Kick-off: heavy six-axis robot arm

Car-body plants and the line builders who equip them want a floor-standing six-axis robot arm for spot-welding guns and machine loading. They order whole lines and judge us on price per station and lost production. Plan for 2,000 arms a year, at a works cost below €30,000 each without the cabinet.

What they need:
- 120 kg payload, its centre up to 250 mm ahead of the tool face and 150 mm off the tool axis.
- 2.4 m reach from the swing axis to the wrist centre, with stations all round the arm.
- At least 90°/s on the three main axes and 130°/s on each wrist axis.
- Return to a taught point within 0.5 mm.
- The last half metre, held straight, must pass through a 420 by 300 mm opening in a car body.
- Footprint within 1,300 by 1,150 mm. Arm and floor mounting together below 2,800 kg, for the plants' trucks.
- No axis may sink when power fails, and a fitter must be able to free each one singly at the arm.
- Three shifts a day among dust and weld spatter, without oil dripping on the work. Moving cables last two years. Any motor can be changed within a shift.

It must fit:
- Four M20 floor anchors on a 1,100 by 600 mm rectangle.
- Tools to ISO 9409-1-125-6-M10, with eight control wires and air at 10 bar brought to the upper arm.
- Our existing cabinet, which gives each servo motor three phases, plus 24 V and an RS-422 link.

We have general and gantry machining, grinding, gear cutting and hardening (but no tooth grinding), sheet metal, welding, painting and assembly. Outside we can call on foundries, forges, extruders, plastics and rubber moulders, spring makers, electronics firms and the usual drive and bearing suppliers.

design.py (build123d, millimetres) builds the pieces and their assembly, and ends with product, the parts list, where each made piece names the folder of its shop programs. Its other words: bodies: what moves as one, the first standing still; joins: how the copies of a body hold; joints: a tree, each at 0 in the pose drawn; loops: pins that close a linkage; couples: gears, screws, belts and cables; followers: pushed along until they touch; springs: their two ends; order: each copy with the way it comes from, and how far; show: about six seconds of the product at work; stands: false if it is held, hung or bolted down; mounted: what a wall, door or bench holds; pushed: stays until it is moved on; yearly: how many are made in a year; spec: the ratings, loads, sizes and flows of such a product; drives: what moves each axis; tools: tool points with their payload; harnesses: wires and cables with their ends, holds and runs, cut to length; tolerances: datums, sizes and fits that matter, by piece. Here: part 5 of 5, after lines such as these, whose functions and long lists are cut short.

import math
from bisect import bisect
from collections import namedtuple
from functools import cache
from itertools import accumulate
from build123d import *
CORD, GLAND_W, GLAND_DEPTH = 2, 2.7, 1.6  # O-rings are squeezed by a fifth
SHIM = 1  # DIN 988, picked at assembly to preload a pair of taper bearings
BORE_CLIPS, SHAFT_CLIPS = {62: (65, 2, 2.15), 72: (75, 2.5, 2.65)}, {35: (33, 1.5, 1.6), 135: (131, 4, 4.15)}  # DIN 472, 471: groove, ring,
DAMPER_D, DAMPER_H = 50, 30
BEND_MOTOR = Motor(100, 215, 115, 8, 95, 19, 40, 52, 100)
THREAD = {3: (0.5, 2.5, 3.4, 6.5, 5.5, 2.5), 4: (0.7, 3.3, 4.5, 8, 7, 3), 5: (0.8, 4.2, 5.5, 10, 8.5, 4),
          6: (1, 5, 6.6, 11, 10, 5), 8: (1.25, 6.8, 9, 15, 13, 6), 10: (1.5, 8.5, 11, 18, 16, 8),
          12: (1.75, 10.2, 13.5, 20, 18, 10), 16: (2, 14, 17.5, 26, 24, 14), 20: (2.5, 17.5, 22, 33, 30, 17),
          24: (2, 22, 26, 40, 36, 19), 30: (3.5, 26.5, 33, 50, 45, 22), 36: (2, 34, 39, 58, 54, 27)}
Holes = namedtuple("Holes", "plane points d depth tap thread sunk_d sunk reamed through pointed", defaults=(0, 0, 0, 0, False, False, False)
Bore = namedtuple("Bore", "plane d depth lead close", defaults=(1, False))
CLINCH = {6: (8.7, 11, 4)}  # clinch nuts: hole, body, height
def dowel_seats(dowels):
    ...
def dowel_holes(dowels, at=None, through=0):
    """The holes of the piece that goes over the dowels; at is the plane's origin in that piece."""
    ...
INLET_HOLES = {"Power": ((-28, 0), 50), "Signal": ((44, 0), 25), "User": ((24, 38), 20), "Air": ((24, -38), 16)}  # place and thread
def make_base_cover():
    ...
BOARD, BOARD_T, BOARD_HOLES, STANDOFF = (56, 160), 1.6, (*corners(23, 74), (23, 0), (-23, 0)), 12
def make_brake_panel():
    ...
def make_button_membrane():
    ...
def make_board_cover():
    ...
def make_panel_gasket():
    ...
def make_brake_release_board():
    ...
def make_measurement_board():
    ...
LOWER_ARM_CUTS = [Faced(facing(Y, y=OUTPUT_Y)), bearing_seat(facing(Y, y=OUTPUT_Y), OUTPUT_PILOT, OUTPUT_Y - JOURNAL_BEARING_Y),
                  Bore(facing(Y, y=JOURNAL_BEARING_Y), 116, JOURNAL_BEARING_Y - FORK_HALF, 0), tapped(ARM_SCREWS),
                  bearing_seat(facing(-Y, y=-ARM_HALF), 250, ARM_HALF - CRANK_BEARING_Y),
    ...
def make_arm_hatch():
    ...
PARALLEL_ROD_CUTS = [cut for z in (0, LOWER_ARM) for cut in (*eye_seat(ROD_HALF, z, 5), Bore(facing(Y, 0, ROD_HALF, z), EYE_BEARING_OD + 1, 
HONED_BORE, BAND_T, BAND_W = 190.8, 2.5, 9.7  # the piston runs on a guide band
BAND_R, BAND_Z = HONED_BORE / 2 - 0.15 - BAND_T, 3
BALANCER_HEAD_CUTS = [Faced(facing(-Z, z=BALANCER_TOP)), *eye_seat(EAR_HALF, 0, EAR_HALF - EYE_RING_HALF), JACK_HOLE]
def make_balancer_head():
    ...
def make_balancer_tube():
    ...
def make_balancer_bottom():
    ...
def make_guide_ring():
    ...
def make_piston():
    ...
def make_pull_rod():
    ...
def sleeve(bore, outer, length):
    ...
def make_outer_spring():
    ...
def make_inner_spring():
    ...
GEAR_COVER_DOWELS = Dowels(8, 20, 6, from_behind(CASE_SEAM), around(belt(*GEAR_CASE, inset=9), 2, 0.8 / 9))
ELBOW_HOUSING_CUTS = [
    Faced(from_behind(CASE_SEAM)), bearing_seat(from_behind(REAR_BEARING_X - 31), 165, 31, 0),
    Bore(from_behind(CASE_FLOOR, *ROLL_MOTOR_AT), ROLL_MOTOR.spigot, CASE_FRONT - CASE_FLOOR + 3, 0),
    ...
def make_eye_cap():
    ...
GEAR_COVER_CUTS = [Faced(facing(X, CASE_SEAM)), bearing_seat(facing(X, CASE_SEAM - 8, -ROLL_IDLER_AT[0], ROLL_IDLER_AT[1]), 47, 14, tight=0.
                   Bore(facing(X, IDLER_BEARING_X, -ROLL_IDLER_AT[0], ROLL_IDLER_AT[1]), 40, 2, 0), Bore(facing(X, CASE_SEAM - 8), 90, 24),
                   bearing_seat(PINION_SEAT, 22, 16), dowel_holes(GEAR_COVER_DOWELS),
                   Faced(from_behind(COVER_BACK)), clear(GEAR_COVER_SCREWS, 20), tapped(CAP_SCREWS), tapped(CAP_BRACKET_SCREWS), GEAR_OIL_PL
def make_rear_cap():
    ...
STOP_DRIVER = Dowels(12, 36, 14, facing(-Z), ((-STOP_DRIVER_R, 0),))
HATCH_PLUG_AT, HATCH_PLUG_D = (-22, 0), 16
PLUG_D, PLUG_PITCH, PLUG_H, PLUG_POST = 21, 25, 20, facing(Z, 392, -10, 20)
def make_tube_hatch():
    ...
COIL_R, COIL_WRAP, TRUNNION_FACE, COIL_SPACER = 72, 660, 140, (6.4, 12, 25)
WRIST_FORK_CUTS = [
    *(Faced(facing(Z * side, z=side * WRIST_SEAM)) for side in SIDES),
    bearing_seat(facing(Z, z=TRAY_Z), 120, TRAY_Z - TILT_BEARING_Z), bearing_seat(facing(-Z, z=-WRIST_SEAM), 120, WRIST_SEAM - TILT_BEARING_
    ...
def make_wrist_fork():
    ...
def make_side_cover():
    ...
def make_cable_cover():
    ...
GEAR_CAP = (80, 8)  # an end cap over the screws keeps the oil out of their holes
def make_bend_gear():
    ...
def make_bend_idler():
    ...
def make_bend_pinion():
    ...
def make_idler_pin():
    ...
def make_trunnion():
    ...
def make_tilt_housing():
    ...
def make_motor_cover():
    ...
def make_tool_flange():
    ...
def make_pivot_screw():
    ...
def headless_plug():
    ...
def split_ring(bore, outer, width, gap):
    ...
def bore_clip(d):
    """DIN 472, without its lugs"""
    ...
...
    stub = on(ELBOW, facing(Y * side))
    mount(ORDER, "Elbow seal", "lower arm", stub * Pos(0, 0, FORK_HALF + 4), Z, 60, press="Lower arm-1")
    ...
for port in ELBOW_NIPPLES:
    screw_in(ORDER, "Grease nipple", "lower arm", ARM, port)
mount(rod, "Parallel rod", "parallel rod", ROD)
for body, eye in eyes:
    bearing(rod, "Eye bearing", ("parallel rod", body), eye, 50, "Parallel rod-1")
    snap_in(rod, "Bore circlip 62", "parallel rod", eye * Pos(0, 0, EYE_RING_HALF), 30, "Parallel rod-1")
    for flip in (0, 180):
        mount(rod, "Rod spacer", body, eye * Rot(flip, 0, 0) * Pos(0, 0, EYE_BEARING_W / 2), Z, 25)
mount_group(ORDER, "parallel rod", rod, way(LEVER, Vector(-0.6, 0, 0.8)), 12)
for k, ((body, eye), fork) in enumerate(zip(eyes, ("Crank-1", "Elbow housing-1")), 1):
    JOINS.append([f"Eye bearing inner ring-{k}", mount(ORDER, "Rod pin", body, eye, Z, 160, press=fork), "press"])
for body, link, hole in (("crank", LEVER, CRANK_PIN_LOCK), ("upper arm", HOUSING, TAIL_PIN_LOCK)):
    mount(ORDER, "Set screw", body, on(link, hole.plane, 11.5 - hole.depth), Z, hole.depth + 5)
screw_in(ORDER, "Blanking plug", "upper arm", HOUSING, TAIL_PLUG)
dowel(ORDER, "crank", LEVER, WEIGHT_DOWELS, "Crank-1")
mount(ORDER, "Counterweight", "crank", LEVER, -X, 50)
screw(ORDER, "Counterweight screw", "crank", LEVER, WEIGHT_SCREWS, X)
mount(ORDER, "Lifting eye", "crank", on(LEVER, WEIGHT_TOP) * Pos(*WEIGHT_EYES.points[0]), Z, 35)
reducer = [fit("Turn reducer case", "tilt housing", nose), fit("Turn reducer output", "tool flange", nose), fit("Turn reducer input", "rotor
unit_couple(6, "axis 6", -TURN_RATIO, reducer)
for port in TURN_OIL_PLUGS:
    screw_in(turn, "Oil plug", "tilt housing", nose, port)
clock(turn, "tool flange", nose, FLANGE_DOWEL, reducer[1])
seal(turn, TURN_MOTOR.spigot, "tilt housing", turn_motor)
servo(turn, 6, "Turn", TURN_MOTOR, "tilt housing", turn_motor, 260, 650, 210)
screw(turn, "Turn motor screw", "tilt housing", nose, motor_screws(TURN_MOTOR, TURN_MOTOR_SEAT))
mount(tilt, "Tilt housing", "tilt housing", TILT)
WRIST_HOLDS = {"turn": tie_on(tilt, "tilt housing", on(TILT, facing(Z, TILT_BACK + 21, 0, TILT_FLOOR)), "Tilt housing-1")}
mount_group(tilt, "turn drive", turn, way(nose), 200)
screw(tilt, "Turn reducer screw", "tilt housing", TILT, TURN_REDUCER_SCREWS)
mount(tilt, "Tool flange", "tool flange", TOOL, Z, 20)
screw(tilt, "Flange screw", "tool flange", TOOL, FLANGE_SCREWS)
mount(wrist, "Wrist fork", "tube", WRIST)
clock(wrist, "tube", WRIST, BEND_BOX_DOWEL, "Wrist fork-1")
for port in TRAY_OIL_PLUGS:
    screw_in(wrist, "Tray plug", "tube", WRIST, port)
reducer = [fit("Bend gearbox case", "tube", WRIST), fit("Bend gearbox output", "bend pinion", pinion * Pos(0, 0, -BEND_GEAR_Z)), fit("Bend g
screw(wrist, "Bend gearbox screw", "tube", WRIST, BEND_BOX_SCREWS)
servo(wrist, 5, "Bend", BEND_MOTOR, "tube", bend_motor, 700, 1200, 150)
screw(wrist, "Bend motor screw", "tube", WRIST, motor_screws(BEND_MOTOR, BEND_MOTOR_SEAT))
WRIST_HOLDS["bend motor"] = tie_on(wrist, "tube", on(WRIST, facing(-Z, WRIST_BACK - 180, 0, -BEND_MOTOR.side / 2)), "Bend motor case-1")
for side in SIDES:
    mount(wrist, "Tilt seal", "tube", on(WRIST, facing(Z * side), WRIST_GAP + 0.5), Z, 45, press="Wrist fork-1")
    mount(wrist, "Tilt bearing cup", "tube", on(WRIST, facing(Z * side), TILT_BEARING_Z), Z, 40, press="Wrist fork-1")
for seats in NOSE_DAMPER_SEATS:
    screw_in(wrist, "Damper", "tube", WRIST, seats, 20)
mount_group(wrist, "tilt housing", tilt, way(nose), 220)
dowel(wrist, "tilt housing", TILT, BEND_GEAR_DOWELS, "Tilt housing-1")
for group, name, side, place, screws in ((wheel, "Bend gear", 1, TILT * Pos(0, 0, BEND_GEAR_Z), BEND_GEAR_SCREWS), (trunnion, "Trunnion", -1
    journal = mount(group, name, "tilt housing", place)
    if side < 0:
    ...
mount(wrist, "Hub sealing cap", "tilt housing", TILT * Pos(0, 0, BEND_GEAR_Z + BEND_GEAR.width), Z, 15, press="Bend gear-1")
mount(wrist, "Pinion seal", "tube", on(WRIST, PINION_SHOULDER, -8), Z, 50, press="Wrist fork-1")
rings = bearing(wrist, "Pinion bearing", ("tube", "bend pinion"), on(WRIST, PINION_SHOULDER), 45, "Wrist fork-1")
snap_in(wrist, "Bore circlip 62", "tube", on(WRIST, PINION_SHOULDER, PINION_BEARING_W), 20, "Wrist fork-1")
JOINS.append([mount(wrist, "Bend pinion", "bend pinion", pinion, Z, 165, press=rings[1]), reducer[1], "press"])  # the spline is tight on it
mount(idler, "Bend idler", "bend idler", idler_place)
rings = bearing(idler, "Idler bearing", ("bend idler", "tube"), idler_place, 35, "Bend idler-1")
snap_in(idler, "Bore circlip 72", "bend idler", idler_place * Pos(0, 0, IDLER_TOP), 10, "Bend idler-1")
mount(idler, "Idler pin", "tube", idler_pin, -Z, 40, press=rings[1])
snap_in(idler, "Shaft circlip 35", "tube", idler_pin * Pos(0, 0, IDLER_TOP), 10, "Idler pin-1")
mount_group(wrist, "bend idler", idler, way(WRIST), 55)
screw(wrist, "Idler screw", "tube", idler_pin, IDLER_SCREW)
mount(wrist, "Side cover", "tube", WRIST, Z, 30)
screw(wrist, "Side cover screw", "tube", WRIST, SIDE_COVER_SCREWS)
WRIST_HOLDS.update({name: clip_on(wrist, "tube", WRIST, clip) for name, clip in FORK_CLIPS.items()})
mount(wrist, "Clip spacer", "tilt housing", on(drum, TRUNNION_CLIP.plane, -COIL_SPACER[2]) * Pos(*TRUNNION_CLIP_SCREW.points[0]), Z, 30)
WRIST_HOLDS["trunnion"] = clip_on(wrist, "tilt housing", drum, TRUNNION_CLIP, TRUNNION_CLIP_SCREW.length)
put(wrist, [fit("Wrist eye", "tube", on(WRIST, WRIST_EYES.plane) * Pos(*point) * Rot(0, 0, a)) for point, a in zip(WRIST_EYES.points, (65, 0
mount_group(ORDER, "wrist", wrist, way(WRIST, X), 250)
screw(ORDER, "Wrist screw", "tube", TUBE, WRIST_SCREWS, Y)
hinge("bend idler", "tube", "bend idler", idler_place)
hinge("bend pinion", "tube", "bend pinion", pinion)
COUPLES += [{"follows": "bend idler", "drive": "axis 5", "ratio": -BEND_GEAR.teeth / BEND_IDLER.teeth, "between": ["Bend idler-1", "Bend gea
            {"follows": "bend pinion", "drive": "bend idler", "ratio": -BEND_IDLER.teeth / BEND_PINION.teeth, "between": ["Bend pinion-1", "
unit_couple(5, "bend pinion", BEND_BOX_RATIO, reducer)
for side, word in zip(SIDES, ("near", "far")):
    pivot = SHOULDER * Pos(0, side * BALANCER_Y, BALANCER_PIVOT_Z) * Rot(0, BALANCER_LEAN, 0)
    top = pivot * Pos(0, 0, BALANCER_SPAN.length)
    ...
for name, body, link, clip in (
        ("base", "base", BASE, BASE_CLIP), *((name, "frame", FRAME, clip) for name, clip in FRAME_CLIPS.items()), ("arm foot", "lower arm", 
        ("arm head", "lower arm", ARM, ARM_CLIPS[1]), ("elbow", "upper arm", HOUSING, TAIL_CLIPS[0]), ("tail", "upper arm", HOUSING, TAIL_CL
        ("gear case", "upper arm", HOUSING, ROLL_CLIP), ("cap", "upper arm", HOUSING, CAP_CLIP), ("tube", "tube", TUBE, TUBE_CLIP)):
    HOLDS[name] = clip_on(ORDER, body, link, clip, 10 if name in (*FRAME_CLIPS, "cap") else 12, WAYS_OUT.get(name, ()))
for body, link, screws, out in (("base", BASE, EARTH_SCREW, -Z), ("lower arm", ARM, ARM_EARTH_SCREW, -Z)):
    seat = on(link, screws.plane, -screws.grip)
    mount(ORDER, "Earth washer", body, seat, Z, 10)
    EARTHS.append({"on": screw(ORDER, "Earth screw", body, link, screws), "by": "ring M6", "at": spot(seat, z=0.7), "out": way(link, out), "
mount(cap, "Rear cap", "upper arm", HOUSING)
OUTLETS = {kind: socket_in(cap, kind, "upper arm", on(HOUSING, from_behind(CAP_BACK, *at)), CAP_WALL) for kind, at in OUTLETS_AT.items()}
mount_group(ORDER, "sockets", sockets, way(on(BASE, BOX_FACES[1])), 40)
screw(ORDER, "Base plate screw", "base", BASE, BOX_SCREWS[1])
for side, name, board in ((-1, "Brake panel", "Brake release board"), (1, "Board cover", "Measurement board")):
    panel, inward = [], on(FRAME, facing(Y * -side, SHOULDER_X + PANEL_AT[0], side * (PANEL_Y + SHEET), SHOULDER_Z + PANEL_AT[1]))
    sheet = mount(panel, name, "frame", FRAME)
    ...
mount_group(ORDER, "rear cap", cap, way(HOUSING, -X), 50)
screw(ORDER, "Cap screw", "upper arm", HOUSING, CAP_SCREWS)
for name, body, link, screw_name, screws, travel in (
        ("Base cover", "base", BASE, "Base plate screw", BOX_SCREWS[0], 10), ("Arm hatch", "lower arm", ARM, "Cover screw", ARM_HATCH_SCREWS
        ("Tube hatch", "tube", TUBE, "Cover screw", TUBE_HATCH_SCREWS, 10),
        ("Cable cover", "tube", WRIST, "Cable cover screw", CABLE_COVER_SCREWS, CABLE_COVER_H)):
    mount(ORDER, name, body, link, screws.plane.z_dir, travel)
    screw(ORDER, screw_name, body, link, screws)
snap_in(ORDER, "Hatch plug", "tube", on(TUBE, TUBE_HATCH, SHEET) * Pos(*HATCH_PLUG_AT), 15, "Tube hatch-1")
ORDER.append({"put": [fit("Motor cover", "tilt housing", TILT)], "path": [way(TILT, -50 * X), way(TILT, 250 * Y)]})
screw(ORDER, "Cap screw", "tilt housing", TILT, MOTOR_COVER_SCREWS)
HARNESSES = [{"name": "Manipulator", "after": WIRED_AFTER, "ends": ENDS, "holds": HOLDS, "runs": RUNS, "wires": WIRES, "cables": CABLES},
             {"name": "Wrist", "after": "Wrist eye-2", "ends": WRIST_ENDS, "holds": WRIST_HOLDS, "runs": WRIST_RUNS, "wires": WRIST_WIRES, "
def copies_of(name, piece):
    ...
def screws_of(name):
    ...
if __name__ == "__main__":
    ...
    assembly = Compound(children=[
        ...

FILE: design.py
        *screws_of("Turn motor screw"),  # Turn motor screw
        *copies_of("Tie mount", make_tie_mount()),  # Tie mount
        *copies_of("Tilt housing", make_tilt_housing()),  # Tilt housing
        *screws_of("Turn reducer screw"),  # Turn reducer screw
        *copies_of("Tool flange", make_tool_flange()),  # Tool flange
        *screws_of("Flange screw"),  # Flange screw
        *copies_of("Wrist fork", make_wrist_fork()),  # Wrist fork
        *copies_of("Bend gearbox case", make_bend_gearbox_case()),  # Bend gearbox case
        *copies_of("Bend gearbox output", make_bend_gearbox_output()),  # Bend gearbox output
        *copies_of("Bend gearbox input", input_gear(BEND_MOTOR, 32, -6, -120.4)),  # Bend gearbox input
        *screws_of("Bend gearbox screw"),  # Bend gearbox screw
        *copies_of("Bend motor case", motor_case(BEND_MOTOR)),  # Bend motor case
        *copies_of("Bend motor stator", motor_stator(BEND_MOTOR)),  # Bend motor stator
        *copies_of("Bend motor rotor", motor_rotor(BEND_MOTOR)),  # Bend motor rotor
        *copies_of("Bend motor brake", motor_brake(BEND_MOTOR)),  # Bend motor brake
        *copies_of("Bend motor resolver", motor_resolver(BEND_MOTOR)),  # Bend motor resolver
        *screws_of("Bend motor screw"),  # Bend motor screw
        *copies_of("Tilt seal", shaft_seal(85, 105, 7)),  # Tilt seal
        *copies_of("Tilt bearing cup", taper_cup(85, 120, 23)),  # Tilt bearing cup
        *copies_of("Bend gear", make_bend_gear()),  # Bend gear
        *copies_of("Tilt bearing cone", taper_cone(85, 120, 23)),  # Tilt bearing cone
        *screws_of("Bend gear screw"),  # Bend gear screw
        *copies_of("Hub sealing cap", end_cap(*GEAR_CAP)),  # Hub sealing cap
        *copies_of("Trunnion", make_trunnion()),  # Trunnion
        *copies_of("Tilt shim", sleeve(85.2, 105, SHIM)),  # Tilt shim
        *screws_of("Trunnion screw"),  # Trunnion screw
        *copies_of("Clip spacer", sleeve(*COIL_SPACER)),  # Clip spacer
        *screws_of("Long clip screw"),  # Long clip screw

        *copies_of("Bend pinion", make_bend_pinion()),  # Bend pinion
        *copies_of("Pinion bearing outer ring", ball_outer(30, 62, 23.8, 2)),  # Pinion bearing outer ring
        *copies_of("Pinion bearing inner ring", ball_inner(30, 62, 23.8, 2)),  # Pinion bearing inner ring
        *copies_of("Pinion seal", shaft_seal(30, 52, 7)),  # Pinion seal
        *copies_of("Bore circlip 62", bore_clip(62)),  # Bore circlip 62
        *copies_of("Bore circlip 72", bore_clip(72)),  # Bore circlip 72
        *copies_of("Shaft circlip 35", shaft_clip(35)),  # Shaft circlip 35
        *screws_of("Idler screw"),  # Idler screw
        *copies_of("Tray plug", headless_plug()),  # Tray plug
        *copies_of("Idler pin", make_idler_pin()),  # Idler pin
        *copies_of("Bend idler", make_bend_idler()),  # Bend idler
        *copies_of("Idler bearing outer ring", ball_outer(35, 72, 27, 2)),  # Idler bearing outer ring
        *copies_of("Idler bearing inner ring", ball_inner(35, 72, 27, 2)),  # Idler bearing inner ring
        *copies_of("Side cover", make_side_cover()),  # Side cover
        *screws_of("Side cover screw"),  # Side cover screw
        *copies_of("Wrist eye", eye_bolt(8, 13, 20, 36)),  # Wrist eye
        *screws_of("Wrist screw"),  # Wrist screw
        *copies_of("Balancer bottom", make_balancer_bottom()),  # Balancer bottom
        *copies_of("Guide ring", make_guide_ring()),  # Guide ring
        *copies_of("Pull rod", make_pull_rod()),  # Pull rod
        *copies_of("Inner spring", make_inner_spring()),  # Inner spring
        *copies_of("Outer spring", make_outer_spring()),  # Outer spring
        *copies_of("Piston", make_piston()),  # Piston
        *screws_of("Piston screw"),  # Piston screw
        *copies_of("Guide band", split_ring(2 * BAND_R, 2 * (BAND_R + BAND_T), BAND_W, 4)),  # Guide band
        *copies_of("Breather", headless_plug()),  # Breather
        *copies_of("Balancer head", make_balancer_head()),  # Balancer head
        *copies_of("Balancer tube", make_balancer_tube()),  # Balancer tube
        *copies_of("Circlip", make_circlip()),  # Circlip
        *copies_of("Rod end body", make_rod_end()),  # Rod end body
        *copies_of("Rod end ball", ball_of(25, 42.86, 31)),  # Rod end ball
        *copies_of("Rod end nut", thin_nut(24, 36, 12)),  # Rod end nut
        *copies_of("Pivot spacer", sleeve(25.1, 33, 4)),  # Pivot spacer
        *copies_of("Pivot screw", make_pivot_screw()),  # Pivot screw
        *copies_of("Eye cap", make_eye_cap()),  # Eye cap
        *screws_of("Eye cap screw"),  # Eye cap screw
        *screws_of("Base plate screw"),  # Base plate screw
        *copies_of("Brake panel", make_brake_panel()),  # Brake panel
        *copies_of("Panel gasket", make_panel_gasket()),  # Panel gasket
        *copies_of("Button membrane", make_button_membrane()),  # Button membrane
        *copies_of("Standoff", sleeve(3, 4.2, STANDOFF)),  # Standoff
        *copies_of("Brake release board", make_brake_release_board()),  # Brake release board
        *screws_of("Board screw"),  # Board screw
        *screws_of("Cover screw"),  # Cover screw
        *copies_of("Board cover", make_board_cover()),  # Board cover
        *copies_of("Measurement board", make_measurement_board()),  # Measurement board
        *copies_of("Base cover", make_base_cover()),  # Base cover
        *copies_of("Arm hatch", make_arm_hatch()),  # Arm hatch
        *copies_of("Rear cap", make_rear_cap()),  # Rear cap
        *screws_of("Cap screw"),  # Cap screw
        *copies_of("Tube hatch", make_tube_hatch()),  # Tube hatch
        *copies_of("Cable cover", make_cable_cover()),  # Cable cover
        *screws_of("Cable cover screw"),  # Cable cover screw
        *copies_of("Motor cover", make_motor_cover()),  # Motor cover
    ])

ORANGE, BLACK, DARK = "#d2571a paint", "black paint", "#3c3e42 paint"
IRON, GREY_IRON, STEEL, ALLOY = "ductile iron", "cast iron", "mild steel S235", "alloy steel 42CrMo4"
GEAR_STEEL, ALUMINIUM, BEARING_STEEL = "case-hardening steel 16MnCr5", "aluminium A356", "bearing steel 100Cr6"


def made(material, finish, *names):
    return {name: {"folder": name.lower().replace(" ", "_"), "material": material, "finish": finish} for name in names}


def thread(male, d, pitch, start, end):
    return {"male": male, "d": d, "pitch": pitch, "from": [0, 0, start], "to": [0, 0, end]}


def tapped_in(cuts, sizes=THREAD):
    return [{"male": False, "d": f.tap, "pitch": THREAD[f.tap][0], "from": spot(f.plane.location, *p), "to": spot(f.plane.location, *p, -f.thread)}
            for f in cuts if isinstance(f, Holes) and f.tap in sizes for p in f.points]


def bought(name, grams, finish="steel", material="steel", **more):
    return {"bought": name, "grams": grams, "finish": finish, "material": material, **more}


def two_rings(piece, name, outer, inner, parts=("outer ring", "inner ring")):
    return {f"{piece} {part}": bought(name, grams, "ground steel", BEARING_STEEL) for part, grams in zip(parts, (outer, inner))}


def motor_unit(kind, name, kg):
    shares = (("case", 0.22, ORANGE, "aluminium"), ("stator", 0.4, "copper", "steel"), ("rotor", 0.26, "steel", "steel"),
              ("brake", 0.11, "blackened steel", "steel"), ("resolver", 0.01, "brass", "steel"))
    return {f"{kind} motor {part}": bought(name, round(1000 * kg * share), finish, material) for part, share, finish, material in shares}


def gear_unit(piece, name, grams, finish, case_cuts, output_cuts=()):
    return {f"{piece} case": bought(name, grams[0], finish, threads=tapped_in(case_cuts)),
            f"{piece} output": bought(name, grams[1], threads=tapped_in(output_cuts)), f"{piece} input": bought(name, grams[2])}


RING_BEARING = "crossed roller slewing bearing 450 x 630 x 48, sealed, static 900 kN"
ROD_END = "heavy-duty sealed rod eye M24 x 2 with maintenance-free PTFE-lined spherical bearing, bore 25, 31 wide, static 72 kN"
PIECES = {
    **made(GREY_IRON, ORANGE, "Base", "Motor plate"),
    **made(IRON, ORANGE, "Frame", "Lower arm", "Crank", "Parallel rod", "Elbow housing", "Tube", "Wrist fork", "Tilt housing"),
    **made("cast steel", ORANGE, "Counterweight", "Balancer head"),  # the counterweight is too thick for this foundry's iron
    **made(ALUMINIUM, ORANGE, "Gear cover", "Rear cap", "Side cover", "Cable cover", "Motor cover"),
    **made(STEEL, ORANGE, "Base cover", "Connector plate", "Brake panel", "Board cover", "Arm hatch", "Tube hatch", "Cheek lid", "Eye cap"),
    **made("structural steel S355", ORANGE, "Balancer tube"), **made("structural steel S355", "steel", "Stop ring"), **made("steel DC01", "steel", "Swing shim"),
    **made("foam", "black rubber", "Panel gasket", "Lid gasket"), **made("steel C45", "blackened steel", "Guide sleeve"),
    **made(STEEL, DARK, "Floor plate"), **made(STEEL, BLACK, "Zero mark", "Stop pin"), **made(STEEL, "zinc steel", "Frame bracket", "Cap bracket", "Setting block"),
    **made(IRON, "steel", "Crank hub", "Spindle", "Balancer bottom", "Piston"),
    **made("steel C45", "steel", "Crank journal", "Trunnion"), **made(ALLOY, "ground steel", "Seal sleeve"),
    **made(ALLOY, "blackened steel", "Rod pin", "Idler pin", "Tool flange"), **made(ALLOY, ORANGE, "Stub shaft"),
    **made(GEAR_STEEL, "steel", "Roll gear", "Intermediate shaft", "Intermediate wheel", "Roll pinion", "Bend gear", "Bend idler", "Bend pinion"),
    **made("hardened shaft steel", "ground steel", "Pull rod"), **made("spring steel", BLACK, "Outer spring", "Inner spring"),
    **made("acetal (POM)", "black plastic", "Rod spacer", "Guide ring"), **made("rubber NBR", "black rubber", "Button membrane"),
    **made("FR4", "green", "Brake release board", "Measurement board"),
    **{name: {"bought": f"ISO4762 M{size}x{length}"} for name, (size, length) in SCREW_SIZES.items()},
    **motor_unit("Main", "AC servo motor 142 mm, 26 Nm, 4.5 kW, 3300 rpm, with resolver and 24 V brake 32 Nm", 22),
    **motor_unit("Roll", "AC servo motor 116 mm, 14 Nm, 2.2 kW, 3000 rpm, cross-drilled shaft, with resolver and 24 V brake 18 Nm", 14),
    **motor_unit("Bend", "AC servo motor 100 mm, 7 Nm, 1.6 kW, 3300 rpm, with resolver and 24 V brake 9 Nm", 8),
    **motor_unit("Turn", "AC servo motor 82 mm, 4 Nm, 1 kW, 3300 rpm, with resolver and 24 V brake 4.5 Nm", 4),
    **gear_unit("Swing reducer", "hollow cycloidal reducer 185:1, 4400 Nm", (48000, 22000, 600), BLACK, SWING_CASE_CUTS, SWING_OUTPUT_CUTS),
    **gear_unit("Shoulder reducer", "cycloidal reducer 185:1, 4400 Nm, with main bearings", (26000, 40000, 850), BLACK, REDUCER_CASE_CUTS),
    **gear_unit("Bend gearbox", "right-angle planetary and hypoid gearbox 40:1, 260 Nm, hollow output splined to order, 28 teeth of module 1", (6000, 900, 550), "steel", BEND_BOX_CUTS),
    **gear_unit("Turn reducer", "cycloidal reducer 81:1, 400 Nm, with main bearings", (5200, 2300, 80), ORANGE, TURN_CASE_CUTS, TURN_OUTPUT_CUTS),
    "Ring bearing outer ring": bought(RING_BEARING, 25000, "blackened steel", BEARING_STEEL, threads=tapped_in(RING_OUTER_CUTS)),
    "Ring bearing inner ring": bought(RING_BEARING, 24000, "blackened steel", BEARING_STEEL),
    **two_rings("Crank bearing", "ball bearing 61840-2RS, 200 x 250 x 24, static 98 kN", 1300, 1400),
    **two_rings("Journal bearing", "ball bearing 6016-2RS, 80 x 125 x 22, static 40 kN", 420, 450),
    **two_rings("Intermediate bearing", "cylindrical roller bearing NUP204, 20 x 47 x 14, static 22 kN", 55, 65),
    **two_rings("Pinion bearing", "double row ball bearing 3206, 30 x 62 x 23.8", 145, 145),
    **two_rings("Idler bearing", "double row ball bearing 3207, 35 x 72 x 27", 220, 220),
    **two_rings("Eye bearing", "maintenance-free spherical plain bearing GE40 UK-2RS, hard chrome on PTFE fabric, 40 x 62 x 28, dynamic 277 kN", 150, 160),
    **two_rings("Elbow bearing", "taper roller bearing 30212, 60 x 110 x 23.75", 290, 590, ("cup", "cone")),
    **two_rings("Front bearing", "taper roller bearing 32928, 140 x 190 x 32", 850, 1700, ("cup", "cone")),
    **two_rings("Rear bearing", "taper roller bearing 32924, 120 x 165 x 29", 600, 1200, ("cup", "cone")),
    **two_rings("Tilt bearing", "taper roller bearing 32917, 85 x 120 x 23", 270, 500, ("cup", "cone")),
    "Needle bearing": bought("needle roller bearing NK25/16, 25 x 33 x 16, static 31 kN", 33, "ground steel", BEARING_STEEL),
    "Pinion needle bearing": bought("drawn cup needle bearing HK1616, 16 x 22 x 16", 16, "ground steel", BEARING_STEEL),
    **{name: bought(f"rotary shaft seal {size}, nbr", grams, "black rubber", "rubber NBR") for name, size, grams in (
        ("Tube seal", "190 x 210 x 10", 110), ("Pinion seal", "30 x 52 x 7", 16),
        ("Sleeve seal", "70 x 90 x 10", 45), ("Elbow seal", "60 x 90 x 10", 60), ("Tilt seal", "85 x 105 x 7", 40))},
    "Rod end body": bought(ROD_END, 480, "zinc steel", threads=[thread(True, 24, 2, 94, 37)]),
    "Rod end ball": bought(ROD_END, 170, "chrome", BEARING_STEEL),
    "Pivot screw": bought("shoulder screw ISO 7379 25 x 60, M20", 410, "blackened steel", threads=[thread(True, 20, 2.5, -60, -87)]),
    "Pivot spacer": bought("spacer washer 25 x 33 x 4", 11), "Clip spacer": bought("spacer sleeve {} x {} x {}".format(*COIL_SPACER), 16, "zinc steel"),
    "Foot bolt": bought("socket cap screw M30 x 150, class 8.8", 1135, "blackened steel", threads=[thread(True, 30, 3.5, -78, -150)]),
    "Sealing disc": bought("steel sealing disc for taper roller bearing 30212", 25, ORANGE),
    "Lock nut": bought("bearing lock nut KM12, M60 x 2", 170, ORANGE, threads=[thread(False, 60, 2, 0, 11)]),
    "Circlip": bought("bore circlip DIN 472 192 x 4, groove 197 x 4.15", 170, "blackened steel", "spring steel"),
    "Lifting eye": bought("eye bolt DIN 580 M16", 280, "zinc steel", threads=[thread(True, 16, 2, 0, -27)]),
    "Wrist eye": bought("eye bolt DIN 580 M8", 60, "zinc steel", threads=[thread(True, 8, 1.25, 0, -13)]),
    "Oil plug": bought("screw plug M10 with captive seal", 10, ORANGE, threads=[thread(True, 10, 1.5, 0, -9)]),
    "Blanking plug": bought("screw plug M10", 10, "blackened steel", threads=[thread(True, 10, 1.5, 0, -9)]),
    "Buffer": bought("polyurethane stop buffer 34 x 50 with stud M8", 60, ORANGE, "rubber", threads=[thread(True, 8, 1.25, 0, -12)]),
    **{f"Grommet {d}": bought(f"slit rubber cable bush for a {d} mm bundle and a 40 mm hole", 26, "black rubber", "rubber") for d in (12, 16)},
    "Damper": bought(f"polyurethane stop buffer {DAMPER_D} x {DAMPER_H} with stud M10", 110, "black rubber", "rubber", threads=[thread(True, 10, 1.5, 0, -14)]),
    "Cheek cord": bought("closed-cell sponge rubber cord 10 mm, as a ring of 347", 40, "black rubber", "foam"),
    "Sealing cap": bought("rubber-coated sealing end cap 26 x 6.5, nbr", 5, "black rubber", "rubber NBR"),
    "Hub sealing cap": bought(f"rubber-coated sealing end cap {GEAR_CAP[0]} x {GEAR_CAP[1]}, nbr", 40, "black rubber", "rubber NBR"),
    "Plug holder": bought(f"triple snap clip for {PLUG_D} mm, M6", 12, "black plastic", "nylon PA66"),
    "Hatch plug": bought(f"rubber blanking plug for a {HATCH_PLUG_D} mm hole", 4, ORANGE, "rubber"),
    "Tray plug": bought("headless screw plug M12 with sealing coat", 6, ORANGE, threads=[thread(True, 12, 1.75, 0, -10)]),
    "Breather": bought("headless breather plug M12 with sintered filter", 6, "brass", "brass", threads=[thread(True, 12, 1.75, 0, -10)]),
    "Grease nipple": bought("grease nipple DIN 71412 A M6", 3, "zinc steel", threads=[thread(True, 6, 1, 0, -5.5)]),
    "Guide band": bought(f"split piston guide ring {BAND_W} x {BAND_T}, bronze-filled PTFE", 42, "brown plastic", "PTFE"),
    **{f"Bore circlip {d}": bought(f"bore circlip DIN 472 {d} x {BORE_CLIPS[d][1]}", grams, "blackened steel", "spring steel") for d, grams in ((62, 12), (72, 18))},

    **{f"Shaft circlip {d}": bought(f"shaft circlip DIN 471 {d} x {SHAFT_CLIPS[d][1]}", grams, "blackened steel", "spring steel") for d, grams in ((35, 4), (135, 104))},
    **{name: {"bought": f"ISO2338 {name.split()[-1]}"} for name in PLACES if name.startswith("Dowel")},
    "Diamond pin": bought("diamond locating pin 8 x 20, hardened and ground", 6.2, "ground steel"),
    "Wheel key": bought("parallel key DIN 6885 A 8 x 7 x 18", 7),
    "Tie mount": bought("cable tie mount 25 x 25, heat-stabilised, for bonding", 2, "black plastic", "nylon PA66"),
    "Battery": bought("lithium backup battery pack 7.2 V 5 Ah, fused, with lugs and leads", 130, "black plastic", "ABS"),
    **{f"Cable clip {d}": bought(f"rubber-lined cable clip for {d} mm, M6", d, "black rubber") for d in sorted({int(n.split()[-1]) for n in PLACES if n.startswith("Cable clip")})},
    **{f"{kind} socket": bought(f"{name}, M{d} x 1.5", grams, "nickel", "zinc", threads=[thread(True, d, 1.5, 0, -22)])
       for (kind, (at, d)), (name, grams) in zip(INLET_HOLES.items(), (("round panel socket, 32 poles, 25 A, 600 V", 400), ("round panel socket, 7 poles", 200),
                                                                       ("round panel socket, 8 poles, 5 A", 60), ("bulkhead fitting, G1/4 to 8 mm push-in", 45)))},
    **{f"{kind} socket nut": bought(f"socket lock nut M{d} x 1.5", d * d // 50, "nickel", "brass", threads=[thread(False, d, 1.5, 0, 5)])
       for kind, (at, d) in INLET_HOLES.items()},
    "Roll shim": bought(f"shim ring DIN 988 120 x 150 x {SHIM}", 50), "Tilt shim": bought(f"shim ring DIN 988 85 x 105 x {SHIM}", 23),
    "Earth washer": bought("serrated washer DIN 6798 A 6.4", 0.36, "zinc steel"),
    **{name: {"bought": f"ORING {name.split()[-1]}x{CORD}"} for name in PLACES if name.startswith("O-ring")},
    **{f"Clinch nut M{size}": {"bought": f"CLINCH M{size}"} for size in CLINCH},
    "Set screw": {"bought": "ISO4026 M8x12"}, "Rod end nut": {"bought": "ISO4035 M24x2"},
    "Stop pivot": bought("spring pin ISO 8752 20 x 120", 180, "blackened steel", "spring steel"),
    "Stop driver": bought(f"spring pin ISO 8752 {STOP_DRIVER.d} x {STOP_DRIVER.length}", 20, "blackened steel", "spring steel"),
    "Pinion pin": bought("spring pin ISO 8752 5 x 30", 2.8, "blackened steel", "spring steel"),
    "Standoff": {"bought": f"STANDOFF M3x{STANDOFF}"},
}
PIECES["Stub shaft"]["threads"] = [thread(True, 36, 2, 38, 57), thread(True, 60, 2, 134, 146)]
PIECES["Elbow housing"]["threads"] = tapped_in(ELBOW_HOUSING_CUTS, [36])
for name in SCREW_SIZES:  # screws on the outside are painted with the robot
    outside = name.removesuffix(" screw") in ("Motor plate", "Main motor", "Cover", "Panel", "Base plate", "Side cover", "Cable cover", "Eye cap", "Cap", "Roll motor", "Counterweight", "Wrist")
    PIECES[name]["finish"] = ORANGE if outside else "blackened steel"

GEAR_CENTRE = {"position": 0.06}  # of the bores that set a mesh
TOLERANCES = {name: {"features": [{"at": spot(f.plane.location, z=-f.depth / 2), "d": f.d, "size": "JS7", **more} for f in cuts if isinstance(f, Bore) and f.close]}
              for name, cuts, more in (("Lower arm", LOWER_ARM_CUTS, {}), ("Parallel rod", PARALLEL_ROD_CUTS, {}), ("Balancer head", BALANCER_HEAD_CUTS, {}),
                                       ("Elbow housing", ELBOW_HOUSING_CUTS, GEAR_CENTRE), ("Gear cover", GEAR_COVER_CUTS, GEAR_CENTRE), ("Wrist fork", WRIST_FORK_CUTS, GEAR_CENTRE))}
for name, holes in (("Elbow housing", dowel_seats(GEAR_COVER_DOWELS)), ("Gear cover", dowel_holes(GEAR_COVER_DOWELS))):
    TOLERANCES[name]["features"] += [{"at": spot(holes.plane.location, *point, -holes.depth / 2), "d": holes.d, "position": 0.045} for point in holes.points]

product = {
    "name": "Six-axis industrial robot arm, 2.4 m, 120 kg",
    "yearly": 2000,
    "pieces": PIECES, "bodies": BODIES, "joins": JOINS, "joints": JOINTS, "loops": LOOPS, "couples": COUPLES, "springs": SPRINGS,
    # At full lean axis 2 holds 5500 Nm, of which the balancers take 4300
    "drives": sorted(DRIVES, key=lambda drive: drive["joint"]),
    "tools": [{"on": "Tool flange-1", "at": spot(TOOL), "payload_kg": 120}],
    "followers": [{"joint": "stop pin", "between": ["Stop pin-1", "Frame-1"], "pushed": True},
                  {"joint": "stop ring", "between": ["Stop ring-1", "Elbow housing-1"], "pushed": True}],
    "harnesses": HARNESSES, "order": ORDER,
    "tolerances": TOLERANCES,
    "stands": False, "mounted": ["Floor plate-1"],
    "spec": {"grams": 1870000 + 465000,  # the robot and its floor plate
             "flows": [{"of": "air", "bar": 10, "in": spot(INLETS["Air"][1], z=10), "out": spot(OUTLETS["Air"][1], z=10), "bore": 5}]},
    "show": [{"move": dict(zip((f"axis {k}" for k in range(1, 7)), angles)), "seconds": seconds} for angles, seconds in (
        ((-45, 50, 25, 80, -15, 0), 1.5), ((-45, 10, -10, 80, -50, 90), 1), ((60, 5, -25, 170, 90, 180), 1.8), ((60, 45, 0, 170, 40, -120), 1.7), ((0, 0, 0, 0, 0, 0), 1.5))],
}
